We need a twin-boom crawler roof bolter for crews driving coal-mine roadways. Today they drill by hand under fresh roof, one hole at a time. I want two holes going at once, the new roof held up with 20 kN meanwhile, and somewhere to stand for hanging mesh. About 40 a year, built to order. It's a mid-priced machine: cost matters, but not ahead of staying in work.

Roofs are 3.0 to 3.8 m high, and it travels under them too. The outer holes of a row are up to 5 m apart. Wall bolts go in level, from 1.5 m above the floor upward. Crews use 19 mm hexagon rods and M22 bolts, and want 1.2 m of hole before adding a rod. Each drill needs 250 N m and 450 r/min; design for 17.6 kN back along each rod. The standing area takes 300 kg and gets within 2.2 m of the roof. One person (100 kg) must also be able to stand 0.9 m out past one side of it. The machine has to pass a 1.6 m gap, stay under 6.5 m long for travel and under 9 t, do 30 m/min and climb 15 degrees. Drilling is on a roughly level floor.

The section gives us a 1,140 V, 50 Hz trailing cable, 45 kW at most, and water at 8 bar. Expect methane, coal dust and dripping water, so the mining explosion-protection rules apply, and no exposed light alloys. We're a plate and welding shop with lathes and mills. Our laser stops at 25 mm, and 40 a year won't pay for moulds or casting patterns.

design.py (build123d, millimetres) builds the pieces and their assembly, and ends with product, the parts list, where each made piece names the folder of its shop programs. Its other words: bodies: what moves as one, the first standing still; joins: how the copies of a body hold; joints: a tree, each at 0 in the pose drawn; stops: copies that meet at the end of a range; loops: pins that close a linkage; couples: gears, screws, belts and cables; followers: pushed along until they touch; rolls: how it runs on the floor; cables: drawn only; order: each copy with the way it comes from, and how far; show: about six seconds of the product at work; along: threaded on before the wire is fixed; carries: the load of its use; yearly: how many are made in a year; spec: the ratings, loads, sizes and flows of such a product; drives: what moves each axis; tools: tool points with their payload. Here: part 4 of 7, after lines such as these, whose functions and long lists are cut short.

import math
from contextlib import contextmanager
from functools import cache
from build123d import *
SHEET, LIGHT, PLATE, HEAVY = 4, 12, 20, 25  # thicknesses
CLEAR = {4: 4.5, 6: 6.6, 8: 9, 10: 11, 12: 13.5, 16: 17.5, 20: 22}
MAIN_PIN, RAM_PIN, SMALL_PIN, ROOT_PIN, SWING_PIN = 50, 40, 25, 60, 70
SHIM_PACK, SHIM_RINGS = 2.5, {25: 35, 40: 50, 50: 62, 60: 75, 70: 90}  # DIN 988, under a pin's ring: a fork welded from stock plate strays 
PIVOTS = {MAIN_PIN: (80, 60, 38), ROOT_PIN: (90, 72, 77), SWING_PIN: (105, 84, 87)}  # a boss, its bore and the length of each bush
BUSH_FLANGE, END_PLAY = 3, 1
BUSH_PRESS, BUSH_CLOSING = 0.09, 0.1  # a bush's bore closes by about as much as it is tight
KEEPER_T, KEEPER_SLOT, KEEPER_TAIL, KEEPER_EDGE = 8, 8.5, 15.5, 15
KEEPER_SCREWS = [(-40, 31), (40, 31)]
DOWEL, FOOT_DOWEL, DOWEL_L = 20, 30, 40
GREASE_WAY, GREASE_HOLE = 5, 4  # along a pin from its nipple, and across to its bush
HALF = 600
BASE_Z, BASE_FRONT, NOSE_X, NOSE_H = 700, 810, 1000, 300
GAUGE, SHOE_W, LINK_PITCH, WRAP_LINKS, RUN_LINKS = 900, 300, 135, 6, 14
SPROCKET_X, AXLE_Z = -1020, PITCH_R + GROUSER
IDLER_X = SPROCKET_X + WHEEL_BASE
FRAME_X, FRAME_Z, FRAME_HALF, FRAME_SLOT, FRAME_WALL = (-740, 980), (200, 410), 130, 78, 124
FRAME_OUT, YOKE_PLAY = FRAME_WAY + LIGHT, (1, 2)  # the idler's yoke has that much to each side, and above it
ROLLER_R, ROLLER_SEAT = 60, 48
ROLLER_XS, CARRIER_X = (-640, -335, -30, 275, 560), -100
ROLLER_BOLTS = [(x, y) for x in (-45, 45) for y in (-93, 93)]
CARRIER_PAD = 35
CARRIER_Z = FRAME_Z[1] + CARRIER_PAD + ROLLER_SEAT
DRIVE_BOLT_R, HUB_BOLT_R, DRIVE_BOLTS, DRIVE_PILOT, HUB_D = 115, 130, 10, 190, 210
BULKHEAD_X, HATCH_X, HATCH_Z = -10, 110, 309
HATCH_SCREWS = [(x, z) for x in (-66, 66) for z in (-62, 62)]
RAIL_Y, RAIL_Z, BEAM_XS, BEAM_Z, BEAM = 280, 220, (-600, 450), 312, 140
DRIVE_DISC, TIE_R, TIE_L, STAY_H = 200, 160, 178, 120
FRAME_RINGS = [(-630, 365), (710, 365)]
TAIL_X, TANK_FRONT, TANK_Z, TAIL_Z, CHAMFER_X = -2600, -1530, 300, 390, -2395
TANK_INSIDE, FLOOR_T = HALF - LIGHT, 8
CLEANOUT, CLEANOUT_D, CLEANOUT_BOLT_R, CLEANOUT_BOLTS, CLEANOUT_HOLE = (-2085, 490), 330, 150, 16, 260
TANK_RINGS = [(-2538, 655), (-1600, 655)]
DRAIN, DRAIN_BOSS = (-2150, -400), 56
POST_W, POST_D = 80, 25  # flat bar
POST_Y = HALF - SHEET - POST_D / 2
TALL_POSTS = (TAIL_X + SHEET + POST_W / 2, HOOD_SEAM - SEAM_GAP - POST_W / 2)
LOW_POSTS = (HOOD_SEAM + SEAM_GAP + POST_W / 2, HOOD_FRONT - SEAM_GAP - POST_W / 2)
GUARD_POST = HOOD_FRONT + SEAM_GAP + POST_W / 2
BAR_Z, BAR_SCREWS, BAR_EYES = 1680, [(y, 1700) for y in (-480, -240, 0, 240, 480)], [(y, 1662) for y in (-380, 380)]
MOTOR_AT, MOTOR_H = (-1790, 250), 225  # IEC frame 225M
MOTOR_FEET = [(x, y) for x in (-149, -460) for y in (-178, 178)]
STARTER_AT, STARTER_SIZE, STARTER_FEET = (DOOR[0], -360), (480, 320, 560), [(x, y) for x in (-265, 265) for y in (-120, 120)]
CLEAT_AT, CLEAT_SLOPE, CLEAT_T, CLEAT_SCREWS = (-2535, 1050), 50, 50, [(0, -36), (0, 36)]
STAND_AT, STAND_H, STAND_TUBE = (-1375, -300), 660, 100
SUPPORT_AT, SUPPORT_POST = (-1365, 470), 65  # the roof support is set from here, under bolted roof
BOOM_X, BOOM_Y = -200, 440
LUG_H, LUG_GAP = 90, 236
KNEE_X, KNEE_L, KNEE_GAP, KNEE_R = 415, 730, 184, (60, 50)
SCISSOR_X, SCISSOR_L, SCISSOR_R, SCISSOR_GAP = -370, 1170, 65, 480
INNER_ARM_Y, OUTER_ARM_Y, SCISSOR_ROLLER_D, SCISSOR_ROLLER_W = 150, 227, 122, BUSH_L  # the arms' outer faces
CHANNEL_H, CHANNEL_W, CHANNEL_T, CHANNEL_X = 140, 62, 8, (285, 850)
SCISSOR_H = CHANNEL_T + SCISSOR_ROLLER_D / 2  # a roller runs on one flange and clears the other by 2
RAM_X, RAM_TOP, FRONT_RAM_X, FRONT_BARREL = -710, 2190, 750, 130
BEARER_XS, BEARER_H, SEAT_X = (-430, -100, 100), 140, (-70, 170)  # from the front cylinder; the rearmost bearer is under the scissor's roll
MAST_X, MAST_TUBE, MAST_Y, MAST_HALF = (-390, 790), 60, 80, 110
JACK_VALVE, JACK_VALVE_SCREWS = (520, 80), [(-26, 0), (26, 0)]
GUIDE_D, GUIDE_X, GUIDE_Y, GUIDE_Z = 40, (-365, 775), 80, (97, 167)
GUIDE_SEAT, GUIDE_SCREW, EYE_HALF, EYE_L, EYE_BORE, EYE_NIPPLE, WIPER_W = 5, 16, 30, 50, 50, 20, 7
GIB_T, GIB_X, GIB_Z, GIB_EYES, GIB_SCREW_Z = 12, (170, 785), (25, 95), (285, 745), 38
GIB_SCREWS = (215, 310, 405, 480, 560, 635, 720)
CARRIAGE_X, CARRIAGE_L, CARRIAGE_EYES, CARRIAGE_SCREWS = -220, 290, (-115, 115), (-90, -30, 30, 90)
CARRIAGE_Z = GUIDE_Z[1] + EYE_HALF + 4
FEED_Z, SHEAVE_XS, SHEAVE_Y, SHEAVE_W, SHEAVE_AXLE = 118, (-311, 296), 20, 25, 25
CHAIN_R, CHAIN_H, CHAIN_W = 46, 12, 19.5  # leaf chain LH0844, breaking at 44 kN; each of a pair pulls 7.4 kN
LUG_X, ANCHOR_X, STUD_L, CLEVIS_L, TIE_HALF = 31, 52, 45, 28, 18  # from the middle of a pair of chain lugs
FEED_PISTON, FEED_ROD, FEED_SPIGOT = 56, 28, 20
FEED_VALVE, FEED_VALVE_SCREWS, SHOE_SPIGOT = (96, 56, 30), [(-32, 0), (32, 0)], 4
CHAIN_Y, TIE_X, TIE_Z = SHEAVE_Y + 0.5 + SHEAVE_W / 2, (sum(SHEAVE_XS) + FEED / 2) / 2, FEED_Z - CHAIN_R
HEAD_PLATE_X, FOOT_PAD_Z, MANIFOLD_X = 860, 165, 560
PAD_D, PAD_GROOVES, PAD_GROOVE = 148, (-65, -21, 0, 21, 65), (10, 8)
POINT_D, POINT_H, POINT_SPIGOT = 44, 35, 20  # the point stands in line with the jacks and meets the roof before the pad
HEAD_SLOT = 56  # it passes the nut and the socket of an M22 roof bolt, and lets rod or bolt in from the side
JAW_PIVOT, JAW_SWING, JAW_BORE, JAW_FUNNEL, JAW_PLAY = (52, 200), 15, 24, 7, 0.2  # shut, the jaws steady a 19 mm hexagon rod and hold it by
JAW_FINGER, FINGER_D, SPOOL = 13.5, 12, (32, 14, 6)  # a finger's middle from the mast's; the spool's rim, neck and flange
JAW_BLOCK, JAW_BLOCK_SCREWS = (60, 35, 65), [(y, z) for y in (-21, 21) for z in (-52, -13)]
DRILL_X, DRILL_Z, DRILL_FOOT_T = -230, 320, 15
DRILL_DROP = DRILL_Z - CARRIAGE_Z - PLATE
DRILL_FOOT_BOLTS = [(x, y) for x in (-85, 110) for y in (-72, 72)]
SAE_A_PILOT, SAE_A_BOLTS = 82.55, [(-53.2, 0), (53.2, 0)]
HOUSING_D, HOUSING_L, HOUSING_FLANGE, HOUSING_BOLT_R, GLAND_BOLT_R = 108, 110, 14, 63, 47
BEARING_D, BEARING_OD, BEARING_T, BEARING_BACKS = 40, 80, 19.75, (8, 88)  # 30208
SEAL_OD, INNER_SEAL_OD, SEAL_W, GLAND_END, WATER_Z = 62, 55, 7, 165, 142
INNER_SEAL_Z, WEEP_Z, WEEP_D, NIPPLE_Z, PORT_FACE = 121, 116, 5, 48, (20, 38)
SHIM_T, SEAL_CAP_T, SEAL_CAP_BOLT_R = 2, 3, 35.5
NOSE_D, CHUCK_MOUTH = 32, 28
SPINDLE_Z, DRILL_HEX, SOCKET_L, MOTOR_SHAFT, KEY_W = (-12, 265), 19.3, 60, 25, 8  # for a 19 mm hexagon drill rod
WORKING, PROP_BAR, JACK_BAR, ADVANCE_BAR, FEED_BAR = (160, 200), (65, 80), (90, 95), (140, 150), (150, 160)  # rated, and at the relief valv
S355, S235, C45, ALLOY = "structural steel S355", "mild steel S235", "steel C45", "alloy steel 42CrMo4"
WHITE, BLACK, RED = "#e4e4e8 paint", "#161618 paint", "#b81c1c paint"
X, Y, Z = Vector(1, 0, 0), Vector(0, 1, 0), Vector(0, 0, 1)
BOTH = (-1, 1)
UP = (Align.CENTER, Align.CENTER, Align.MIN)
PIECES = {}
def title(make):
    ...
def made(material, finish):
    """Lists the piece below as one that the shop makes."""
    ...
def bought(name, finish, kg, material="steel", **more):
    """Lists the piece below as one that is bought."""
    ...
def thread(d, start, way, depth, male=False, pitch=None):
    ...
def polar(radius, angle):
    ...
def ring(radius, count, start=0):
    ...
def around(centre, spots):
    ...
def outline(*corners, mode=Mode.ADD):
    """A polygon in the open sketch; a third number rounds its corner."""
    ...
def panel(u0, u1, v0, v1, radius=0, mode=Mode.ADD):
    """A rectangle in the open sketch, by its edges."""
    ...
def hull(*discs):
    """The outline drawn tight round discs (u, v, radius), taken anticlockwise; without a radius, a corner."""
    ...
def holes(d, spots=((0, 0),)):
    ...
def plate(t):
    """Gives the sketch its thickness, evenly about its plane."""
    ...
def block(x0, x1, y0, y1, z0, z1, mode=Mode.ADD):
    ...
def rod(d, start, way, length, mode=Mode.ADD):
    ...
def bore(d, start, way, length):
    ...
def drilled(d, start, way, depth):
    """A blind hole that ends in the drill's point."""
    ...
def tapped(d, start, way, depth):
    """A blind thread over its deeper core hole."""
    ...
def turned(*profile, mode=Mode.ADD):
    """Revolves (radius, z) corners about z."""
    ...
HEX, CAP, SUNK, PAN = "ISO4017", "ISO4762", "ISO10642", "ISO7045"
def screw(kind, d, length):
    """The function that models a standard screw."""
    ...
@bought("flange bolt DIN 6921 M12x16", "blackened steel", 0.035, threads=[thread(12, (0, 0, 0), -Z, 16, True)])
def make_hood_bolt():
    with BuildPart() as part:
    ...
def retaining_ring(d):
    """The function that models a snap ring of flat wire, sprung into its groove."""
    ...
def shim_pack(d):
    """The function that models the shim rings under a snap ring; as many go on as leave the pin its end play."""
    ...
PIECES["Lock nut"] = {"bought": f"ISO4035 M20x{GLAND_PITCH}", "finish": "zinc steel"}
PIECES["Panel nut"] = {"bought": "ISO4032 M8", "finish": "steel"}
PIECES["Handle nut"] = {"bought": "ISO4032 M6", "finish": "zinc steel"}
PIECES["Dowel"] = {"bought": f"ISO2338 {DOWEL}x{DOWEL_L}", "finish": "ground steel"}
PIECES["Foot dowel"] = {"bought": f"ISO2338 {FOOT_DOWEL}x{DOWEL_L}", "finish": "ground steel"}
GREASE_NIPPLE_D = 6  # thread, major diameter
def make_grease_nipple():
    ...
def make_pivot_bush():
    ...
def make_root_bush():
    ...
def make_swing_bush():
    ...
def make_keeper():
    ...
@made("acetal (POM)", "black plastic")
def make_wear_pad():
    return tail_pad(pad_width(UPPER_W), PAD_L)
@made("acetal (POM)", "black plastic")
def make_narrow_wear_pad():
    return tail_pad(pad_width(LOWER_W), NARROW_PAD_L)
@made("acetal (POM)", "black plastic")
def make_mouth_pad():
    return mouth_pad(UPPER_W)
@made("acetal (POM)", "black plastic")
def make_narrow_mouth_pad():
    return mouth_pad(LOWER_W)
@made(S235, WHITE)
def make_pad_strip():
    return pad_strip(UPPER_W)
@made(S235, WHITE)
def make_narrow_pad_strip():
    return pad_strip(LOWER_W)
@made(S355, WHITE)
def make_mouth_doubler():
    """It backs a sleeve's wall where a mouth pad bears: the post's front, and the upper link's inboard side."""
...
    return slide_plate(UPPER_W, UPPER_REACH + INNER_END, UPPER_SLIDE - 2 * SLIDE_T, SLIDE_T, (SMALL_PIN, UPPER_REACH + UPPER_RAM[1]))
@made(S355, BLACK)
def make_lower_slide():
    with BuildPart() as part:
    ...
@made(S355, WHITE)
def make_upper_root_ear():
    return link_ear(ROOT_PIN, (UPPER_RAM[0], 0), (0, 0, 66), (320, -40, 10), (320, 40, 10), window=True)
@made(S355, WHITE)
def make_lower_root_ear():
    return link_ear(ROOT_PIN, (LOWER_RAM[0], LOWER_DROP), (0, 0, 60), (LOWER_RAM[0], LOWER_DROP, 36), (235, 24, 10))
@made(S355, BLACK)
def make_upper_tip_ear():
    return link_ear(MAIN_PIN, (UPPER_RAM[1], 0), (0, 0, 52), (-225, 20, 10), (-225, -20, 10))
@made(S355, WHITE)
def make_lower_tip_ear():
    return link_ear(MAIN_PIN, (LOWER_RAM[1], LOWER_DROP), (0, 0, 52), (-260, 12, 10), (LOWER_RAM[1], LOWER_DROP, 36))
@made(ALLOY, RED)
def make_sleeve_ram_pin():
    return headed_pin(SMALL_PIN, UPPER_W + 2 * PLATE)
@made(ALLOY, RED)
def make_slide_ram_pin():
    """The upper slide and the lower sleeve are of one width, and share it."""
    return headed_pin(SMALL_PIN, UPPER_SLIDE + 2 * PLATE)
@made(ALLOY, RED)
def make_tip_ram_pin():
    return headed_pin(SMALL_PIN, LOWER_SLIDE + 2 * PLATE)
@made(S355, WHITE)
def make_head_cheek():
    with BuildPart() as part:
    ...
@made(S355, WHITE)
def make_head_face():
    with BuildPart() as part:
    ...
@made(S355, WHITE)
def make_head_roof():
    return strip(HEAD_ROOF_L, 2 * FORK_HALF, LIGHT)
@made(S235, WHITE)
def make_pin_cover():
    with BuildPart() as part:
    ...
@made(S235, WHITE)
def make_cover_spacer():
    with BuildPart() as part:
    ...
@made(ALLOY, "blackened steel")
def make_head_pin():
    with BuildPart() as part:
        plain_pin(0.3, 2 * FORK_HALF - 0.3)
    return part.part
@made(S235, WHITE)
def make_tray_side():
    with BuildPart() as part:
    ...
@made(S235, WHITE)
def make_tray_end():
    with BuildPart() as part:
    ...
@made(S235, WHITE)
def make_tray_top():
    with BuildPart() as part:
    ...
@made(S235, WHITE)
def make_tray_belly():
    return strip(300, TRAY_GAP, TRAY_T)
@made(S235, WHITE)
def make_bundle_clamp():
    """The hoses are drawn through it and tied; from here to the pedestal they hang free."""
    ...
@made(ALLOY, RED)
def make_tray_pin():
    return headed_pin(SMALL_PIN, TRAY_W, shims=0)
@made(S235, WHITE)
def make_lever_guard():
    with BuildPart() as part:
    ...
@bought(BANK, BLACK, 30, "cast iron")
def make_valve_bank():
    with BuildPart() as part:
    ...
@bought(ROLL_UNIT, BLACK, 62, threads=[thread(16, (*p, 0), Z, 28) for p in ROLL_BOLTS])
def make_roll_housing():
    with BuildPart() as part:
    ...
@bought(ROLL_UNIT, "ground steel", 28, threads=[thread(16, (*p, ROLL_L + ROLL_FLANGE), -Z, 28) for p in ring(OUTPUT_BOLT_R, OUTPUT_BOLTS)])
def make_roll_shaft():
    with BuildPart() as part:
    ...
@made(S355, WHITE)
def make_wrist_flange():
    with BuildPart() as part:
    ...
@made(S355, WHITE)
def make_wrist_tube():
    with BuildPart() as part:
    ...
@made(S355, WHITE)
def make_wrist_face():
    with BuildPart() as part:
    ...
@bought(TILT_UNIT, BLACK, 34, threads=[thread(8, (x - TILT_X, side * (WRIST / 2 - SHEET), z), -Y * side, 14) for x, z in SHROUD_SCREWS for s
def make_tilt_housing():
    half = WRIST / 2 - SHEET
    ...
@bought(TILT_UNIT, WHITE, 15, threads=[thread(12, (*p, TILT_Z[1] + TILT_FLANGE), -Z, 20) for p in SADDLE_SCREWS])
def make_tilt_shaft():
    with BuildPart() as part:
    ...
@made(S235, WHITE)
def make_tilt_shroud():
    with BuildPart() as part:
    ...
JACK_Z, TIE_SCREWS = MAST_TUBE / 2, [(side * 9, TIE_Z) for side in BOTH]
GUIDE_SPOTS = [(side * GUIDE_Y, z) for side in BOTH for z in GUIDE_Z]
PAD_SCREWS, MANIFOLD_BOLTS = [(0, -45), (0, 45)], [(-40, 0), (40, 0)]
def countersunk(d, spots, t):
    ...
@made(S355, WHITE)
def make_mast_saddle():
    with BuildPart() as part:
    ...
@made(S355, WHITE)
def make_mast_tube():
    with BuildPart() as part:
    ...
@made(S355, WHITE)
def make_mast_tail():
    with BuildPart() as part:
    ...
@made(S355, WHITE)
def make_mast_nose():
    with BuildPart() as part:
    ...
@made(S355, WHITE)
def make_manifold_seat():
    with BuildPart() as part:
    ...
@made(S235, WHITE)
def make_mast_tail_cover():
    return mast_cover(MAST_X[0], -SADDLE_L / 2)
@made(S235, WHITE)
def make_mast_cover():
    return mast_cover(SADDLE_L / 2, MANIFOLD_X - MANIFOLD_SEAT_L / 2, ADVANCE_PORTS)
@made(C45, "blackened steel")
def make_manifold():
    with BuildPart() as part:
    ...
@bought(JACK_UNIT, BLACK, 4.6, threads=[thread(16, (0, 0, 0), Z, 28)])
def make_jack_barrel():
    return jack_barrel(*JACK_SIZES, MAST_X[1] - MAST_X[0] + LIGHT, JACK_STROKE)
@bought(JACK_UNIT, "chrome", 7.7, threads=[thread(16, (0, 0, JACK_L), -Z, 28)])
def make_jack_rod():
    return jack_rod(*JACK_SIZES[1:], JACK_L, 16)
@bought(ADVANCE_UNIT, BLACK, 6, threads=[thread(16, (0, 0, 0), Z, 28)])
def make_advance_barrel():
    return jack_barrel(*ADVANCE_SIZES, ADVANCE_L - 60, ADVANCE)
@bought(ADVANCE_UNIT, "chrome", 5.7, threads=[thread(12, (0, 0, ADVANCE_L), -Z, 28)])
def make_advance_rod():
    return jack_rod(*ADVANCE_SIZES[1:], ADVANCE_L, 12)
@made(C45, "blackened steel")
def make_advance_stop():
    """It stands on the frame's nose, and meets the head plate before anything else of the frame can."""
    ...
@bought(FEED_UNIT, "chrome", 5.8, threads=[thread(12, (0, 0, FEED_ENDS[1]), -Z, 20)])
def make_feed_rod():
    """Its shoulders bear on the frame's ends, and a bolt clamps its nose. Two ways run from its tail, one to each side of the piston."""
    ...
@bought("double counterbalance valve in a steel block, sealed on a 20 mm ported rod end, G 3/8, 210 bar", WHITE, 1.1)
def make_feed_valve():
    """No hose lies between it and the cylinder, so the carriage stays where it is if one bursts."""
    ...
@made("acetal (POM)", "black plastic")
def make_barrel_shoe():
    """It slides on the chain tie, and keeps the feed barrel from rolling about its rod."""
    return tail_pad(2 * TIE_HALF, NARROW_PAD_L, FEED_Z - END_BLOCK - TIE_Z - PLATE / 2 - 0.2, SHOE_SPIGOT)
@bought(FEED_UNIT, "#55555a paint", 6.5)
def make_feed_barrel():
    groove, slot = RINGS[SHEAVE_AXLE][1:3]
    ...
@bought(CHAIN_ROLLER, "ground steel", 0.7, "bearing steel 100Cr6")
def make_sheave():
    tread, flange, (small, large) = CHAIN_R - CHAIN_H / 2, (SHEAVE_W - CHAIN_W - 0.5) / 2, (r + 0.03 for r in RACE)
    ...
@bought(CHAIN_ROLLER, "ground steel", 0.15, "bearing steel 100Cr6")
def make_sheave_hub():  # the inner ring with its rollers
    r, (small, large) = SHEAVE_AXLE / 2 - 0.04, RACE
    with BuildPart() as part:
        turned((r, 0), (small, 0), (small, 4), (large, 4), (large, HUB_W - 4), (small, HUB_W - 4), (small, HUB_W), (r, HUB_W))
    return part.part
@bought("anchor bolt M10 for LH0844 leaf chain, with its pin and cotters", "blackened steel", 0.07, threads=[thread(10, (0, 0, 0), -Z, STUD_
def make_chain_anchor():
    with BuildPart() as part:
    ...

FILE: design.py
PIECES["Stud nut"] = {"bought": "ISO7040 M10", "finish": "zinc steel"}
PIECES["Jam nut"] = {"bought": "ISO4035 M10", "finish": "zinc steel"}


@made("hardened shaft steel", "chrome")
def make_guide_rod():
    length = GUIDE_X[1] - GUIDE_X[0] + 2 * GUIDE_SEAT
    with BuildPart() as part:
        Cylinder(GUIDE_D / 2, length, align=UP)
        tapped(GUIDE_SCREW, (0, 0, 0), Z, 28)
        tapped(GUIDE_SCREW, (0, 0, length), -Z, 28)
    return part.part


def frame_end(tab=False):
    """The guide rods stand in seats in its upper face, and the carriage plate ends its stroke against it."""
    low = MAST_TUBE + 2
    with BuildPart() as part:
        with BuildSketch():
            panel(-MAST_HALF, MAST_HALF, low, CARRIAGE_Z + PLATE / 2, 12)
            if tab:
                panel(-30, 30, 6, low + 20, 10)
                holes(CLEAR[12], [(0, JACK_Z)])
            else:
                holes(8, around((0, FEED_Z), FEED_VALVE_SCREWS))
            holes(CLEAR[GUIDE_SCREW], GUIDE_SPOTS)
            holes(CLEAR[8], TIE_SCREWS)
            holes(FEED_SPIGOT, [(0, FEED_Z)])
        plate(HEAVY)
        for p in GUIDE_SPOTS:
            bore(GUIDE_D + 0.04, (*p, HEAVY / 2), -Z, GUIDE_SEAT)
    return part.part


@made(S355, WHITE)
def make_frame_tail():
    return frame_end()


@made(S355, BLACK)
def make_frame_nose():
    return frame_end(tab=True)


@made(S355, "blackened steel")
def make_chain_tie():
    """It runs under the feed cylinder from the frame's tail to its nose, and holds the chains' standing ends."""
    with BuildPart() as part:
        with BuildSketch():
            panel(*GUIDE_X, -TIE_HALF, TIE_HALF)
            for side in BOTH:
                panel(TIE_X + side * LUG_X - PLATE / 2, TIE_X + side * LUG_X + PLATE / 2, -CHAIN_Y - 11, CHAIN_Y + 11, 3)
        plate(PLATE)
        for side, x in zip(BOTH, GUIDE_X):
            bore(CLEAR[10], (TIE_X - LUG_X - PLATE, side * CHAIN_Y, 0), X, 2 * (LUG_X + PLATE))
            for y, _ in TIE_SCREWS:
                tapped(8, (x, y, 0), -X * side, 18)
    return part.part


@made(S355, WHITE)
def make_guide_eye():
    with BuildPart() as part:
        Box(2 * EYE_HALF, 2 * EYE_HALF, EYE_L)
        bore(EYE_BORE, (0, 0, -EYE_L / 2), Z, EYE_L)
        bore(GREASE_NIPPLE_D, (EYE_HALF, EYE_NIPPLE, 0), -X, 8)
        bore(GREASE_WAY, (EYE_HALF, EYE_NIPPLE, 0), -X, EYE_HALF)
    return part.part


GUIDE_BUSH_L, GREASE_GROOVE = EYE_L - 2 * WIPER_W, (6, 1.5)


@made("phosphor bronze", "bronze")
def make_guide_bush():
    """Grease runs round its outer groove, and through two holes into the inner one."""
    inside, r, end = (GUIDE_D + 0.15 + BUSH_CLOSING) / 2, (EYE_BORE + BUSH_PRESS) / 2, GUIDE_BUSH_L / 2
    half, depth = GREASE_GROOVE[0] / 2, GREASE_GROOVE[1]
    side = [(inside + depth, half), (inside, half), (inside, end - 0.5), (inside + 0.5, end), (r - 0.5, end), (r, end - 1), (r, half), (r - depth, half)]
    with BuildPart() as part:
        turned(*side, *[(r, -z) for r, z in reversed(side)])
        bore(GREASE_HOLE, (0, -r, 0), Y, 2 * r)
    return part.part


@bought(f"metal-cased rod wiper {GUIDE_D} x {EYE_BORE} x {WIPER_W}/10, NBR", "black rubber", 0.015, "rubber")
def make_guide_wiper():
    r, rim = GUIDE_D / 2, EYE_BORE / 2 + 0.1  # free sizes: the rim presses on the eye, the lip on the rod
    with BuildPart() as part:
        turned((r + 0.5, 0), (rim, 0), (rim, WIPER_W), (r + 2.5, WIPER_W), (r + 0.6, 10), (r - 0.6, 10), (r + 0.5, 5))
    return part.part


@made(S355, WHITE)
def make_slide_gib():
    with BuildPart() as part:
        with BuildSketch():
            panel(*GIB_X, *GIB_Z, 4)
            holes(CLEAR[8], [(x, GIB_SCREW_Z) for x in GIB_SCREWS])
            holes(6, around(JACK_VALVE, JACK_VALVE_SCREWS))
        plate(GIB_T)
    return part.part


JACK_VALVE_T = 25


@bought(f"double pilot-operated check valve in a steel block, G 1/4, with a relief at {JACK_BAR[1] + 10} bar", "zinc steel", 0.7)
def make_jack_valve():
    with BuildPart() as part:
        with BuildSketch():
            panel(-36, 36, -18, 50, 3)
            holes(CLEAR[6], JACK_VALVE_SCREWS)
        plate(JACK_VALVE_T)
    return part.part


@made(S355, WHITE)
def make_carriage_gib():
    with BuildPart() as part:
        with BuildSketch():
            panel(-CARRIAGE_L / 2, CARRIAGE_L / 2, -48, PLATE + 3, 4)
            holes(CLEAR[10], [(x, PLATE / 2) for x in CARRIAGE_SCREWS])
        plate(GIB_T)
    return part.part


@made(S355, WHITE)
def make_carriage_plate():
    with BuildPart() as part:
        with BuildSketch():
            Rectangle(CARRIAGE_L, 2 * MAST_HALF)
            holes(12, around((DRILL_X - CARRIAGE_X, 0), DRILL_FOOT_BOLTS))
        plate(PLATE)
        for x in CARRIAGE_SCREWS:
            for side in BOTH:
                tapped(10, (x, side * MAST_HALF, 0), -Y * side, 15)
    return part.part


@made(S355, WHITE)
def make_chain_lug():
    half, z = CHAIN_Y + 11, FEED_Z + CHAIN_R
    with BuildPart() as part:
        with BuildSketch():
            panel(-half, half, z - 11, CARRIAGE_Z)
            holes(CLEAR[10], [(side * CHAIN_Y, z) for side in BOTH])
        plate(PLATE)
    return part.part


JAW_PIVOTS = [(side * JAW_PIVOT[0], JAW_PIVOT[1]) for side in BOTH]
JAW_LEVER = (JAW_PIVOT[0] - JAW_FINGER) / math.cos(math.radians(JAW_SWING / 2))
JAW_STROKE = round(2 * JAW_LEVER * math.sin(math.radians(JAW_SWING / 2)), 2)
SPOOL_L = FINGER_D + JAW_PLAY + 2 * SPOOL[2]
SPOOL_Z = JAW_PIVOT[1] + JAW_STROKE / 2 - SPOOL_L / 2  # its foot, with the jaws open
JAW_BLOCK_Z = 176
SHOULDER, SHOULDER_SEAT = (12, 30), 30 - HEAVY - 2 * JAW_PLAY  # the jaws' pivots


@made(S355, BLACK)
def make_head_plate():
    with BuildPart() as part:
        with BuildSketch():
            hull((-MAST_HALF + 10, 10, 10), (MAST_HALF - 10, 10, 10), (MAST_HALF - 10, 230, 10), (0, DRILL_Z + 10, 70), (10 - MAST_HALF, 230, 10))
            with Locations((0, DRILL_Z + 50)):
                SlotCenterToCenter(100, HEAD_SLOT, rotation=90, mode=Mode.SUBTRACT)
            holes(CLEAR[16], [(side * MAST_Y, JACK_Z) for side in BOTH])
            holes(POINT_SPIGOT, [(0, JACK_Z)])
            holes(12, around((0, FOOT_PAD_Z), PAD_SCREWS))
            holes(10, JAW_PIVOTS)
            holes(6, around((0, JAW_BLOCK_Z), JAW_BLOCK_SCREWS))
        plate(HEAVY)
        for p in JAW_PIVOTS:
            bore(SHOULDER[0] + 0.04, (*p, HEAVY / 2), -Z, SHOULDER_SEAT)
    return part.part


POINT_SEAT = POINT_SPIGOT + 0.05


@made(ALLOY, "blackened steel")
def make_roof_point():
    r, seat = POINT_D / 2, POINT_SEAT / 2
    with BuildPart() as part:
        turned((0, 2 - HEAVY), (seat - 0.5, 2 - HEAVY), (seat, 3 - HEAVY), (seat, 0), (r, 0), (r, POINT_H - 10), (3, POINT_H), (0, POINT_H))
    return part.part


JAW_AXIS = (-JAW_PIVOT[0], DRILL_Z - JAW_PIVOT[1])


@made("wear steel 450 HB", "blackened steel")
def make_guide_jaw():
    """Its origin is on its pivot. It has a funnel on either face, to serve on either side; the chuck, if it comes too near, wedges the jaws open."""
    (middle, up), finger = JAW_AXIS, polar(JAW_LEVER, 180 + JAW_SWING / 2)
    with BuildPart() as part:
        with BuildSketch():
            hull((0, 0, 20), (0, up - 5, 10), (middle + 10, up + 25, 10), (middle, up - 35), (middle + 24, 36))
            with Locations(Location((finger[0] / 2, finger[1] / 2), JAW_SWING / 2)):
                Rectangle(JAW_LEVER, FINGER_D - 2)
            with Locations(finger):
                Circle(FINGER_D / 2)
            holes(JAW_BORE, [JAW_AXIS])
            holes(SHOULDER[0] + 0.1)
        plate(HEAVY)
        for way in (Z, -Z):
            with Locations(Plane(Vector(JAW_AXIS) + way * (HEAVY / 2), z_dir=-way)):
                Cone(JAW_BORE / 2 + JAW_FUNNEL, 0, JAW_BORE / 2 + JAW_FUNNEL, align=UP, mode=Mode.SUBTRACT)
    return part.part


@bought(f"shoulder screw ISO 7379, {SHOULDER[0]} x {SHOULDER[1]}, M10, 12.9", "blackened steel", 0.05, threads=[thread(10, (0, 0, -3), -Z, 13, True)])
def make_jaw_pivot():
    r, length = SHOULDER[0] / 2, SHOULDER[1]
    with BuildPart() as part:
        turned((0, -16), (4.1, -16), (5, -15.1), (5, -3), (3.95, -3), (3.95, 0), (r - 0.4, 0), (r, 0.4), (r, length), (9, length), (9, length + 7.3), (8.3, length + 8), (0, length + 8))
        with BuildSketch(Plane.XY.offset(length + 8)):
            RegularPolygon(3, 6, major_radius=False)
        extrude(amount=-5, mode=Mode.SUBTRACT)
    return part.part


@made(C45, "blackened steel")
def make_jaw_spool():
    """Both jaws' fingers lie in its groove, so that they move alike."""
    rim, neck, flange = SPOOL[0] / 2, SPOOL[1] / 2, SPOOL[2]
    with BuildPart() as part:
        turned((CLEAR[8] / 2, 0), (rim, 0), (rim, flange), (neck, flange), (neck, SPOOL_L - flange), (rim, SPOOL_L - flange), (rim, SPOOL_L), (CLEAR[8] / 2, SPOOL_L))
    return part.part


JAW_RAM, JAW_ROD_OUT = (20, 12, 12), SPOOL_Z - JAW_BLOCK_Z  # piston, rod and stroke
JAW_UNIT = "hydraulic block cylinder {}/{} x {} with a tapped rod, 200 bar".format(*JAW_RAM)


@bought(JAW_UNIT, "blackened steel", 0.9)
def make_jaw_cylinder():
    (width, t, length), (piston, stem, stroke) = JAW_BLOCK, JAW_RAM
    with BuildPart() as part:
        block(-width / 2, width / 2, -t / 2, t / 2, -length, 0)
        bore(stem + 0.1, (0, 0, 0), -Z, 25)
        bore(piston, (0, 0, -25), -Z, 12 + stroke)
        for x, z in JAW_BLOCK_SCREWS:
            bore(CLEAR[6], (x, -t / 2, z), Y, t)
            bore(11, (x, -t / 2, z), Y, 7)
    return part.part


@bought(JAW_UNIT, "chrome", 0.08, threads=[thread(8, (0, 0, JAW_ROD_OUT), -Z, 14)])
def make_jaw_rod():
    piston, stem, _ = JAW_RAM
    with BuildPart() as part:
        turned((0, -37), (piston / 2 - SEAL_GAP, -37), (piston / 2 - SEAL_GAP, -25), (stem / 2, -25), (stem / 2, JAW_ROD_OUT), (0, JAW_ROD_OUT))
        bore(8, (0, 0, JAW_ROD_OUT), -Z, 14)
    return part.part


@made(S355, RED)
def make_roof_pad():
    with BuildPart() as part:
        with BuildSketch():
            Circle(PAD_D / 2)
        plate(HEAVY)
        countersunk(12, PAD_SCREWS, HEAVY)
        with Locations(*[(0, y, HEAVY / 2) for y in PAD_GROOVES]):
            Box(PAD_D, PAD_GROOVE[0], 2 * PAD_GROOVE[1], mode=Mode.SUBTRACT)  # the teeth between them grip the roof
    return part.part


# ================================================================ drill head, along z from the bracket's front face
HOUSING_BOLTS, GLAND_BOLTS, SEAL_CAP_BOLTS = (ring(r, 4, 45) for r in (HOUSING_BOLT_R, GLAND_BOLT_R, SEAL_CAP_BOLT_R))
GLAND_BACK = BEARING_BACKS[1] + SHIM_T
BRACKET_HALF, BRACKET_DROP, GUSSET_T, SHAFT_END = 75, DRILL_DROP - DRILL_FOOT_T, 8, 25


@made(S355, RED)
def make_drill_foot():
    with BuildPart() as part:
        with BuildSketch():
            panel(-105, 130, -90, 90, 10)
            holes(CLEAR[12], DRILL_FOOT_BOLTS)
        plate(DRILL_FOOT_T)
    return part.part


@made(S355, RED)
def make_drill_bracket():
    with BuildPart() as part:
        with BuildSketch():
            outline((-BRACKET_HALF, -BRACKET_DROP), (BRACKET_HALF, -BRACKET_DROP), (BRACKET_HALF, 90, 45), (-BRACKET_HALF, 90, 45))
            holes(SAE_A_PILOT)
            holes(12, SAE_A_BOLTS)
            holes(10, HOUSING_BOLTS)
        plate(HEAVY)
    return part.part


@made(S355, RED)
def make_drill_gusset():
    with BuildPart() as part:
        with BuildSketch():
            outline((0, 0), (0, 110), (-10, 110), (-42, 8), (-42, 0))
        plate(GUSSET_T)
    return part.part


@made(C45, RED)
def make_drill_housing():
    pilot, r, flange = SAE_A_PILOT / 2 - 0.05, HOUSING_D / 2, HOUSING_BOLT_R + 11
    seat, free, step = BEARING_OD / 2 - 0.015, BEARING_OD / 2 + 0.01, BEARING_BACKS[0] + 18  # N7 for the rear cup; the front one slides in H7
    with BuildPart() as part:
        turned((34, -8), (pilot - 0.5, -8), (pilot, -7.5), (pilot, 0), (flange, 0), (flange, HOUSING_FLANGE), (r, HOUSING_FLANGE), (r, HOUSING_L), (free + 0.5, HOUSING_L), (free, HOUSING_L - 0.5), (free, step + 1), (seat, step), (seat, BEARING_BACKS[0]), (34, BEARING_BACKS[0]))
        for p in HOUSING_BOLTS:
            bore(CLEAR[10], (*p, 0), Z, HOUSING_FLANGE)
        for p in GLAND_BOLTS:
            tapped(6, (*p, HOUSING_L), -Z, 12)
        bore(6, (r, 0, NIPPLE_Z), -X, r)  # for the grease nipple
    return part.part


@made("stainless steel 304", RED)
def make_water_gland():
    """From the rear: a grease seal, a chamber that weeps to the open, and the water between its two seals."""
    back, r, pilot, outer, inner, room = GLAND_BACK, HOUSING_D / 2, BEARING_OD / 2 - 0.05, SEAL_OD / 2, INNER_SEAL_OD / 2, BEARING_D / 2 + 3
    with BuildPart() as part:
        turned((inner + 0.5, back), (pilot - 0.5, back), (pilot, back + 0.5), (pilot, HOUSING_L), (r, HOUSING_L), (r, HOUSING_L + LIGHT), (40, HOUSING_L + LIGHT), (40, GLAND_END - 1), (39, GLAND_END),
               (outer + 0.5, GLAND_END), (outer, GLAND_END - 1.2), (outer, GLAND_END - SEAL_W - 2), (inner + 0.5, GLAND_END - SEAL_W - 2), (inner + 0.5, INNER_SEAL_Z + SEAL_W + 2), (inner, INNER_SEAL_Z + SEAL_W + 0.8), (inner, INNER_SEAL_Z),
               (room, INNER_SEAL_Z), (room, back + SEAL_W + 2), (inner, back + SEAL_W + 2), (inner, back + 1.2))
        for p in GLAND_BOLTS:
            bore(CLEAR[6], (*p, HOUSING_L), Z, LIGHT)
        for p in SEAL_CAP_BOLTS:
            tapped(4, (*p, GLAND_END), -Z, 9)
        bore(WEEP_D, (0, -r, WEEP_Z), Y, 2 * r)
        bore(PORT_FACE[0], (0, -PORT_FACE[1], WATER_Z), -Y, 5)  # spot face for the sealing ring
        bore(12, (0, -PORT_FACE[1], WATER_Z), Y, 20)  # water port M12 x 1.5
    return part.part


def seal_washer(d, t, screws=()):
    with BuildPart() as part:
        with BuildSketch():
            Circle(d / 2)
            holes(BEARING_D + 3)
            if screws:
                holes(CLEAR[4], screws)
        extrude(amount=t)
    return part.part


@made(S235, "blackened steel")
def make_bearing_shim():
    """Lapped to suit, it sets the bearings' end float."""
    return seal_washer(BEARING_OD - 0.6, SHIM_T)


@made(S235, RED)
def make_seal_cap():
    return seal_washer(BEARING_OD + 2, SEAL_CAP_T, SEAL_CAP_BOLTS)


SHAFT_ROOM, KEY_DEPTH, SOCKET_PILOT, WATER_BORE, WATER_CROSS = SHAFT_END + 6, 3.3, 19, 8, 6
SOCKET_FLOOR, CHIP_GROOVE, CHUCK_SEAL = SPINDLE_Z[1] - SOCKET_L, (23, 5), (14, 4)  # the broach runs out in the groove, and the rod stands on the floor round the seal's pocket
SPINDLE_COLLAR = (BEARING_BACKS[0] + BEARING_T, BEARING_BACKS[1] - BEARING_T)
SPINDLE_SEAT, SEAL_TRACK, SEAL_TRACK_END = BEARING_D + 0.02, BEARING_D - 0.04, GLAND_END + 5  # m5 under the cones


@made(ALLOY, RED)
def make_spindle():
    """Hard chrome keeps the seals' track from rusting."""
    (rear, nose), r, seat = SPINDLE_Z, SEAL_TRACK / 2, SPINDLE_SEAT / 2
    with BuildPart() as part:
        turned((MOTOR_SHAFT / 2, rear), (seat - 0.5, rear), (seat, rear + 0.5), (seat, SPINDLE_COLLAR[0]), (25, SPINDLE_COLLAR[0]), (25, SPINDLE_COLLAR[1]), (seat, SPINDLE_COLLAR[1]), (seat, BEARING_BACKS[1]), (r, BEARING_BACKS[1] + 1), (r, SEAL_TRACK_END), (NOSE_D / 2, SEAL_TRACK_END + 7), (NOSE_D / 2, nose - 0.5), (NOSE_D / 2 - 0.5, nose), (0, nose), (0, SHAFT_ROOM), (MOTOR_SHAFT / 2, SHAFT_ROOM))
        block(0, MOTOR_SHAFT / 2 + KEY_DEPTH, -KEY_W / 2, KEY_W / 2, rear, SHAFT_END, Mode.SUBTRACT)
        with BuildSketch(Plane.XY.offset(nose)):
            RegularPolygon(DRILL_HEX / 2, 6, major_radius=False)
        extrude(amount=-SOCKET_L, mode=Mode.SUBTRACT)
        bore(CHIP_GROOVE[0], (0, 0, SOCKET_FLOOR), Z, CHIP_GROOVE[1])
        bore(CHUCK_SEAL[0], (0, 0, SOCKET_FLOOR), -Z, CHUCK_SEAL[1])
        turned((0, nose), (CHUCK_MOUTH / 2, nose), (0, nose - CHUCK_MOUTH / 2), mode=Mode.SUBTRACT)  # leads the rod in
        drilled(WATER_BORE, (0, 0, nose), -Z, nose - WATER_Z + 5)  # flushing water
        bore(WATER_CROSS, (0, 0, WATER_Z), Y, BEARING_D)
    return part.part


@bought("flushing seal 8 x 15 x 5, NBR 80 Shore", "black rubber", 0.001, "rubber")
def make_chuck_seal():
    """It is pressed into its pocket and stands 1 out of it: the rod's end squeezes it by a fifth before it meets the floor."""
    r, inside = CHUCK_SEAL[0] / 2 + 0.5, WATER_BORE / 2  # free sizes
    with BuildPart() as part:
        turned((inside, 0), (r, 0), (r, CHUCK_SEAL[1] - 1), (r - 1.5, CHUCK_SEAL[1] + 1), (inside + 0.5, CHUCK_SEAL[1] + 1))
    return part.part


DRILL_MOTOR = "orbital hydraulic motor 125 ml/r, SAE A two-bolt flange, 25 mm keyed shaft, 150 bar"


@bought(DRILL_MOTOR, RED, 6.2, "cast iron")
def make_drill_motor():
    with BuildPart() as part:
        with BuildSketch(Plane.XY.offset(-HEAVY)):
            SlotOverall(130, 36)
            Circle(48)
            holes(CLEAR[12], SAE_A_BOLTS)
        extrude(amount=-14)
        turned((0, -HEAVY - 150), (40, -HEAVY - 150), (43, -HEAVY - 146), (43, -HEAVY - 110), (41, -HEAVY - 108), (41, -HEAVY), (SAE_A_PILOT / 2 - 0.05, -HEAVY), (SAE_A_PILOT / 2 - 0.05, 6 - HEAVY), (0, 6 - HEAVY))
        block(-30, 30, 20, 62, -HEAVY - 150, -HEAVY - 110)  # ports
        bore(MOTOR_SHAFT + 0.1, (0, 0, 6 - HEAVY), -Z, 70)
        bore(45, (0, 0, -HEAVY - 40), -Z, 24)
    return part.part


@bought(DRILL_MOTOR, "ground steel", 0.6)
def make_drill_motor_shaft():
    with BuildPart() as part:
        rod(MOTOR_SHAFT - 0.02, (0, 0, -HEAVY - 63.9), Z, HEAVY + 63.9 + SHAFT_END)
        rod(44.8, (0, 0, -HEAVY - 63.9), Z, 23.8)  # thrust collar
        block(0, MOTOR_SHAFT / 2 + 3, -KEY_W / 2 + 0.01, KEY_W / 2 - 0.01, SPINDLE_Z[0] + 2, SHAFT_END - 3)  # its key
    return part.part


TAPER_BEARING = "taper roller bearing 30208, 40 x 80 x 19.75"
CONE_W, CUP_W, BEARING_CORNER, ROLLER_D, ROLLERS = 18, 16, 1.5, 9.4, 17
CUP_ANGLE, ROLLER_LEAN, CONE_APEX, ROLLER_REACH = 13.856, 11.992, -131.026, 144.387


@bought(TAPER_BEARING, "ground steel", 0.139, "bearing steel 100Cr6")
def make_bearing_cup():
    slope = math.tan(math.radians(CUP_ANGLE))
    with BuildPart() as part:
        Cylinder(BEARING_OD / 2, CUP_W, align=UP)
        fillet(part.edges().filter_by(GeomType.CIRCLE).sort_by(Axis.Z)[0], BEARING_CORNER)
        Cone(0.04 - CONE_APEX * slope, 0.04 + (CUP_W - CONE_APEX) * slope, CUP_W, align=UP, mode=Mode.SUBTRACT)
    return part.part


@bought(TAPER_BEARING, "ground steel", 0.281, "bearing steel 100Cr6 ring and rollers, pressed steel cage")
def make_bearing_cone():
    taper, length = math.radians(CUP_ANGLE - ROLLER_LEAN), 0.68 * CONE_W
    low, high = BEARING_T - 0.87 * CONE_W, BEARING_T - 0.19 * CONE_W  # the raceway lies between two ribs
    r_low, r_high = ((z - CONE_APEX) * math.tan(math.radians(ROLLER_LEAN) - taper) + 0.05 for z in (low, high))
    cage, flare = (BEARING_D + BEARING_OD) / 4 + 0.2 * ROLLER_D, 0.41 * CONE_W * math.tan(math.radians(ROLLER_LEAN))
    with BuildPart() as part:
        with Locations((0, 0, (low + high) / 2)):
            Cone(cage - flare, cage + flare, 0.82 * CONE_W)
            Cone(cage - flare - 0.12 * ROLLER_D, cage + flare - 0.12 * ROLLER_D, 0.82 * CONE_W, mode=Mode.SUBTRACT)
        with Locations(*[Rot(0, 0, 360 * k / ROLLERS) * Pos(0, 0, CONE_APEX) * Rot(0, ROLLER_LEAN, 0) * Pos(0, 0, ROLLER_REACH) for k in range(ROLLERS)]):
            Cone((ROLLER_REACH - length / 2) * math.tan(taper), (ROLLER_REACH + length / 2) * math.tan(taper), length)
        turned((BEARING_D / 2, BEARING_T - CONE_W), (r_low + 0.12 * ROLLER_D, BEARING_T - CONE_W), (r_low + 0.12 * ROLLER_D, low), (r_low, low), (r_high, high),
               (r_high + 0.35 * ROLLER_D, high), (r_high + 0.35 * ROLLER_D, BEARING_T), (BEARING_D / 2, BEARING_T))
        fillet(part.edges().filter_by(GeomType.CIRCLE).group_by(Axis.Z)[-1].sort_by(SortBy.RADIUS)[0], BEARING_CORNER)
    return part.part


def lip_seal(outside):
    r, rim = BEARING_D / 2, outside / 2 + 0.15  # free sizes: the rim presses on the gland, the lip on the spindle
    with BuildPart() as part:
        turned((r + 2, 0), (rim, 0), (rim, SEAL_W), (rim - 2, SEAL_W), (rim - 2, 2), (r + 4, 2), (r + 3, 6), (r - 0.9, 6), (r - 0.9, 4.5))
    return part.part


@bought("rotary pressure seal 40 x 62 x 7, NBR, 10 bar", "black rubber", 0.025, "rubber")
def make_water_seal():
    return lip_seal(SEAL_OD)


@bought("rotary pressure seal 40 x 55 x 7, NBR, 10 bar", "black rubber", 0.018, "rubber")
def make_inner_seal():
    return lip_seal(INNER_SEAL_OD)


# ================================================================ where the copies go, in the order of assembly
PLACES, BODIES, JOINS, JOINTS, LOOPS, COUPLES, FOLLOWERS, DRIVES, STOPS, TOOLS, WHEELS = {}, {"chassis": []}, [], [], [], [], [], [], [], [], []
ORDER = [[]]  # the steps of the product, then those of each group that is being built aside
FRAMES = {}


def numbers(vector):
    return [round(v, 12) + 0.0 for v in vector]


class Frame:
    """An origin and three axes on one body; those of one side are mirrored."""

    def __init__(self, body, origin=Vector(), axes=(X, Y, Z)):
        self.body, self.origin, self.axes = body, origin, axes

    def way(self, v):
        return sum((axis * size for axis, size in zip(self.axes, Vector(v))), Vector())

    def point(self, p):
        return self.origin + self.way(p)

    def on(self, body):
        return Frame(body, self.origin, self.axes)

    def moved(self, x=0, y=0, z=0):
        return Frame(self.body, self.point((x, y, z)), self.axes)

    def turned(self, angle):
        """About z, from x toward y."""
        c, s = polar(1, angle)
        return Frame(self.body, self.origin, (self.way((c, s, 0)), self.way((-s, c, 0)), self.axes[2]))

    def raised(self, angle):
        """About y, from x toward z."""
        c, s = polar(1, angle)
        return Frame(self.body, self.origin, (self.way((c, 0, s)), self.axes[1], self.way((-s, 0, c))))

    def flipped(self, y=1, z=1):
        return Frame(self.body, self.origin, (self.axes[0], self.axes[1] * y, self.axes[2] * z))

    # ---- places
    def plane(self, p, u, v):
        """For a plate whose sketch lies along u and v."""
        return Plane(self.point(p), self.way(u), self.way(u).cross(self.way(v))).location

    def side(self, y, x=0, z=0):
        return self.plane((x, y, z), X, Z)

    def flat(self, z, x=0, y=0):
        return self.plane((x, y, z), X, Y)

    def cross(self, x, y=0, z=0):
        return self.plane((x, y, z), Y, Z)

    def along(self, p, axis, across=None):
        """For a tube or a turned piece, with its z along the axis and its x across."""
        across = across or (Y if abs(Vector(axis).X) > 0.9 else X)
        return Plane(self.point(p), self.way(across), self.way(axis)).location

    # ---- steps
    def copy(self, make, place, body=None):
        PLACES.setdefault(title(make), []).append(place)
        name = f"{title(make)}-{len(PLACES[title(make)])}"
        BODIES.setdefault(body or self.body, []).append(name)
        return name

    def step(self, names, way, travel=None):
        """way: where the copies come from, or a list of moves from their place outward."""
        move = {"path": [numbers(self.way(leg)) for leg in way]} if isinstance(way, list) else {"from": numbers(self.way(way).normalized()), "travel": travel or 300}
        ORDER[-1].append({"put": list(names), **(move if ORDER[-1] else {})})

    def put(self, make, place, way=Z, travel=None, **joins):
        """One copy in a step of its own; weld=, press= or glue= names what it is joined to."""
        name = self.copy(make, place)
        self.step([name], way, travel)
        for kind, others in joins.items():
            JOINS.extend([name, other, kind] for other in ([others] if isinstance(others, str) else others))
        return name

    @contextmanager
    def group(self, name, way, travel=None):
        ORDER.append([])
        yield
        steps = ORDER.pop()
        ORDER[-1].append({"group": name, "steps": steps})
        self.step(["@" + name], way, travel)

    def screws(self, make, spots, out, travel=70, across=None, then=None):
        self.step([self.copy(make, self.along(p, out, across)) for p in spots], [out * travel, then] if then else out, travel)

    def clip(self, d, p, out, shaft, path=None):
        return self.put(retaining_ring(d), self.along(p, out), path or out, 20, snap=shaft)

    def pin(self, make, d, span, p, axis, then=None, shims=SHIM_PACK):
        """A headed pin through a fork, along the axis, with its shims and its retaining ring; then is their way out of a tight place."""
        name = self.put(make, self.along(Vector(p) - axis * (span / 2), axis), [-axis * (span + 90), then] if then else -axis, span + 20)
        way = [axis * 100, then] if then else axis
        if shims:
            self.put(shim_pack(d), self.along(Vector(p) + axis * (span / 2), axis), way, 20)
        self.clip(d, Vector(p) + axis * (span / 2 + shims + END_PLAY / 2), axis, name, way)
        return name

    def kept_pin(self, make, span, face, out, toward):
        """A slotted pin that goes in at that point of a fork's face, and the keeper that lies toward one side of it."""
        face = Vector(face)
        self.put(make, self.along(face, -out, toward), out, span + 20)
        self.put(make_keeper, self.plane(face + out * (KEEPER_T / 2), X, toward), toward, 20)
        self.screws(screw(CAP, 10, 25), [face + out * KEEPER_T + X * u + toward * v for u, v in KEEPER_SCREWS], out, 40)

    def bushes(self, hub, gap, p, axis, nipple=X, pin=MAIN_PIN):
        """A boss's two bushes, and its grease nipple on that side."""
        end = (gap - END_PLAY) / 2 - BUSH_FLANGE
        make, (outside, _, length) = {MAIN_PIN: make_pivot_bush, ROOT_PIN: make_root_bush, SWING_PIN: make_swing_bush}[pin], PIVOTS[pin]
        for out in (axis, -axis):
            self.put(make, self.along(Vector(p) + out * end, -out), out, length + 22, press=hub)
        self.put(make_grease_nipple, self.along(Vector(p) + nipple * (outside / 2), nipple), nipple, 20)

    def dowels(self, make, spots, out, seat):
        """Each stands half its length out of the face that it is pressed into."""
        names = [self.copy(make, self.along(Vector(p) - out * (DOWEL_L / 2), out)) for p in spots]
        self.step(names, out, DOWEL_L)
        JOINS.extend([name, seat, "press"] for name in names)

    # ---- joints
    def joint(self, name, kind, moves, p, axis, span=None, **more):
        hand = self.axes[0].cross(self.axes[1]).dot(self.axes[2]) if kind == "hinge" else 1
        JOINTS.append({"name": name, "type": kind, "on": self.body, "moves": moves, "at": numbers(self.point(p)), "axis": numbers(self.way(axis) * hand), **({"range": [round(v, 2) for v in span]} if span else {}), **more})

    def loop(self, other, p, axis, **more):
        LOOPS.append({"between": [self.body, other], "at": numbers(self.point(p)), "axis": numbers(self.way(axis)), **more})

    def ram(self, unit, name, base, other, tip, pins, way, travel=None):
        """A cylinder from a pin of this body to a pin of the other."""
        reach = other.point(tip) - self.point(base)
        line = Frame(name + " barrel", self.point(base), (reach.normalized(), self.way(pins), reach.normalized().cross(self.way(pins))))
        parts = [line.copy(unit.barrel, line.flat(0)), line.copy(unit.rod, line.flat(0, reach.length), name + " rod")]
        self.step(parts, way, travel)
        self.joint(name + " pivot", "hinge", line.body, base, pins)
        out = reach.length - unit.closed
        line.joint(name + " stroke", "slide", name + " rod", (0, 0, 0), X, (-out, unit.stroke - out))
        other.loop(name + " rod", tip, pins)
        FRAMES[name] = line
        return parts


def drive(joint, by, per_bar, speed, bars=WORKING):
    """per_bar: the N or N m that one bar gives at the joint."""
    rated, peak = (10 * math.floor(per_bar * bar / 10) for bar in bars)
    DRIVES.append({"joint": joint, "by": by, "rated": rated, "peak": peak, "speed": speed, "brake": True})  # but for the tracks, the brake is a holding valve


def push(piston, stem=0):
    """The N that one bar gives on a piston, or on the ring round its rod."""
    return area(piston, stem) / 10


def at_z(spots, z):
    return [(u, v, z) for u, v in spots]


def at_y(spots, y):
    return [(u, y, v) for u, v in spots]


def at_x(spots, x):
    return [(x, u, v) for u, v in spots]


RIG = Frame("chassis")
SIDES = {"right": RIG.flipped(y=-1), "left": RIG}  # y points outward
HANDS = {"right": RIG, "left": RIG.flipped(y=-1)}  # y points inward
DECK = RIG.on("deck")
NOSE = Vector(NOSE_X - PLATE, 0, BASE_Z - PLATE - NOSE_H / 2)

def weld_chassis():
    """MAG-welded, then bored and painted as one."""
    fender = RIG.put(make_fender, RIG.flat(BASE_Z - PLATE / 2))
    front = RIG.put(make_tank_front, RIG.cross(TANK_FRONT + PLATE / 2), -Z, weld=fender)
    rails = [f.put(make_chassis_rail, f.side(RAIL_Y), -Z, 600, weld=[fender, front]) for f in SIDES.values()]
    RIG.put(make_chassis_nose, RIG.cross(*NOSE), X, weld=[fender, *rails])
    RIG.put(make_chassis_stay, RIG.cross(SPROCKET_X - TIE_R, 0, AXLE_Z), -Z, weld=rails)
    for x in BEARER_XS:
        RIG.put(make_ram_bearer, RIG.cross(FRONT_RAM_X + x, 0, BASE_Z - PLATE - BEARER_H / 2), -Z, 400, weld=[fender, *rails])
    beams = [RIG.put(make_cross_beam, RIG.along((x, FRAME_WALL - GAUGE / 2, BEAM_Z), Y), Y, 800, weld=rails) for x in BEAM_XS]
    for (hand, f), rail in zip(SIDES.items(), rails):
        t, gap = f.moved(y=GAUGE / 2), f.moved(SPROCKET_X, RAIL_Y + (PLATE + TIE_W) / 2, AXLE_Z)
        places = [gap.plane((side * TIE_R, 0, 0), Z, Y) for side in BOTH] + [gap.flat(TIE_R)]
        places += [gap.flat(z - side * PLATE / 2, TIE_R + (PLATE + TIE_L) / 2) for side, z in zip(BOTH, GUIDE_WAY)]
        ties = [f.put(make_drive_tie, place, Y, weld=rail) for place in places]
        with t.group(f"{hand} track frame", Y):
            inner = t.put(make_frame_inner_wall, t.side(PLATE / 2 - FRAME_WALL))
            top = t.put(make_frame_top, t.flat(FRAME_Z[1] - LIGHT / 2), weld=inner)
            bulkhead = t.put(make_frame_bulkhead, t.cross(BULKHEAD_X, 0, AXLE_Z), -Z, weld=[inner, top])
            outer = t.put(make_frame_outer_wall, t.side(FRAME_OUT - LIGHT / 2), Y, weld=[top, bulkhead])
            for side, wall in ((-1, inner), (1, outer)):
                t.put(make_roller_rail, t.flipped(y=side).flat(FRAME_Z[0] + PLATE / 2), -Z, weld=wall)
                t.put(make_carrier_pad, t.along((CARRIER_X, side * ROLLER_BOLTS[1][1], FRAME_Z[1] + CARRIER_PAD / 2), X, Z), weld=top)
            for x, z in FRAME_RINGS:
                t.put(make_lifting_ring, t.along((x, FRAME_OUT, z), Y, X * (1 if hand == "right" else -1)), Y, weld=outer)
        JOINS.extend([inner, other, "weld"] for other in beams + ties)
        f.put(make_fender_lip, f.side(HALF - SHEET - LIGHT / 2, 0, BASE_Z - PLATE), Y, weld=fender)

    floor = RIG.put(make_tank_floor, RIG.flat(TANK_Z, CHAMFER_X), -X, weld=front)
    RIG.put(make_drain_boss, RIG.flat(TANK_Z + PLATE / 2, *DRAIN), Z, 50, weld=floor)
    baffles = [f.put(make_tank_baffle, f.side(RAIL_Y), Z, 400, weld=[floor, front]) for f in SIDES.values()]
    top = RIG.put(make_tank_top, RIG.flat(BASE_Z - PLATE / 2), weld=[fender, *baffles])
    tail = RIG.put(make_tank_tail, RIG.cross(TAIL_X + LIGHT / 2), -X, weld=[top, floor])
    for hand, f in SIDES.items():
        with f.group(f"{hand} tank side", Y):
            wall = f.put(make_tank_side, f.side(HALF - LIGHT / 2))
            f.put(make_cleanout_ring, f.side(TANK_INSIDE - SHEET / 2, *CLEANOUT), -Y, weld=wall)
            for x, z in TANK_RINGS:
                f.put(make_lifting_ring, f.along((x, HALF, z), Y, X * (1 if hand == "right" else -1)), Y, weld=wall)
        JOINS.extend([wall, other, "weld"] for other in (floor, top, tail, front))
    for side in BOTH:
        RIG.put(make_motor_pad, RIG.flat(BASE_Z + HEAVY / 2, MOTOR_AT[0] + MOTOR_MIDDLE, MOTOR_AT[1] + side * MOTOR_FEET[1][1]), weld=top)
    RIG.put(make_cable_stanchion, RIG.side(STARTER_AT[1] - (CLEAT_T + LIGHT) / 2), weld=top)
    posts = {(x, hand): f.put(make, f.along((x, POST_Y, BASE_Z), Z), weld=top if x < TANK_FRONT else fender)
             for make, xs in ((make_tall_post, TALL_POSTS), (make_low_post, (*LOW_POSTS, GUARD_POST))) for x in xs for hand, f in SIDES.items()}
    RIG.put(make_hood_bar, RIG.plane((TAIL_X + SHEET + POST_D / 2, 0, BAR_Z), Z, -X), weld=[posts[TALL_POSTS[0], hand] for hand in SIDES])
    for (x, y), ahead in ((STAND_AT, 0), (SUPPORT_AT, SUPPORT_POST)):
        stand = RIG.put(make_valve_post, RIG.flat(BASE_Z, x + ahead, y), weld=fender)
        RIG.put(make_valve_seat, RIG.flat(BASE_Z + STAND_H - LIGHT / 2, x, y), weld=stand)
    for f in SIDES.values():
        for side in BOTH:
            for x in (KNEE_X, RAM_X):
                f.put(make_main_lug, f.side(BOOM_Y + side * (LUG_GAP + PLATE) / 2, x, BASE_Z + LUG_H), weld=fender)
        f.put(make_scissor_lug, f.side((SCISSOR_GAP + PLATE) / 2, SCISSOR_X, BASE_Z + SCISSOR_H), weld=fender)
        channel(f, INNER_ARM_Y, BASE_Z + CHANNEL_H / 2, Z, fender)


def channel(f, arm_y, z, way, base):
    return f.put(make_roller_channel, f.plane((sum(CHANNEL_X) / 2, arm_y + STUB_COLLAR + CHANNEL_W, z), Z, -Y), way, weld=base)


def fit_track(hand):
    t = SIDES[hand].moved(y=GAUGE / 2)
    axle = t.moved(SPROCKET_X, 0, AXLE_Z)
    hub = axle.on(f"{hand} sprocket")
    with axle.group(f"{hand} travel drive", Y):
        unit = [axle.copy(make_travel_motor, axle.along((0, 0, 0), Y)), hub.copy(make_travel_hub, hub.along((0, 0, 0), Y))]
        axle.step(unit, Y)
        sprocket = hub.put(make_sprocket, hub.side(0), Y)
        hub.screws(screw(HEX, 16, 50), at_y(ring(HUB_BOLT_R, DRIVE_BOLTS), HEAVY / 2), Y)
    axle.screws(screw(CAP, 16, 45), at_y(ring(DRIVE_BOLT_R, DRIVE_BOLTS), -FRAME_WALL), -Y, 220, then=-Z * 500)
    RIG.joint(f"{hand} track", "hinge", hub.body, axle.origin, Y)
    drive(f"{hand} track", unit, TRAVEL_ML * TRAVEL_RATIO / 20 / math.pi, 147)

    front = t.moved(IDLER_X, 0, AXLE_Z)
    idler = front.copy(make_idler_wheel, front.side(0), f"{hand} idler")
    front.step([idler, *[front.copy(make, front.side(0)) for make in (make_idler_yoke, make_recoil_spring, make_track_adjuster)]], X, 1100)
    RIG.joint(f"{hand} idler", "hinge", f"{hand} idler", front.origin, Y)
    rollers = [t.moved(x, 0, FRAME_Z[0] - ROLLER_SEAT) for x in ROLLER_XS] + [t.moved(CARRIER_X, 0, CARRIER_Z).flipped(z=-1)]
    for k, r in enumerate(rollers, 1):
        r.step([r.copy(make_roller_axle, r.side(0)), r.copy(make_roller_shell, r.side(0), f"{hand} roller {k}")], [-Z * 40, Y * 400])
        r.screws(screw(HEX, 12, 40), at_z(ROLLER_BOLTS, ROLLER_SEAT - 20), -Z, 150, Y, then=Y * 400)
        RIG.joint(f"{hand} roller {k}", "hinge", f"{hand} roller {k}", r.origin, Y)
    track = axle.copy(make_track, axle.side(0))
    WHEELS.append([f"{hand} track", sprocket])
    ORDER[-1].append({"put": [track], "in_place": "opened"})  # closed by its master pin
    COUPLES.append({"follows": f"{hand} idler", "drive": f"{hand} track", "between": [idler, sprocket], "belt": track})
    t.put(make_adjuster_hatch, t.side(FRAME_OUT + SHEET / 2, HATCH_X, HATCH_Z), Y)
    t.screws(screw(HEX, 8, 16), at_y(around((HATCH_X, HATCH_Z), HATCH_SCREWS), FRAME_OUT + SHEET), Y)


CLEAT = RIG.moved(CLEAT_AT[0], STARTER_AT[1], CLEAT_AT[1]).raised(CLEAT_SLOPE)
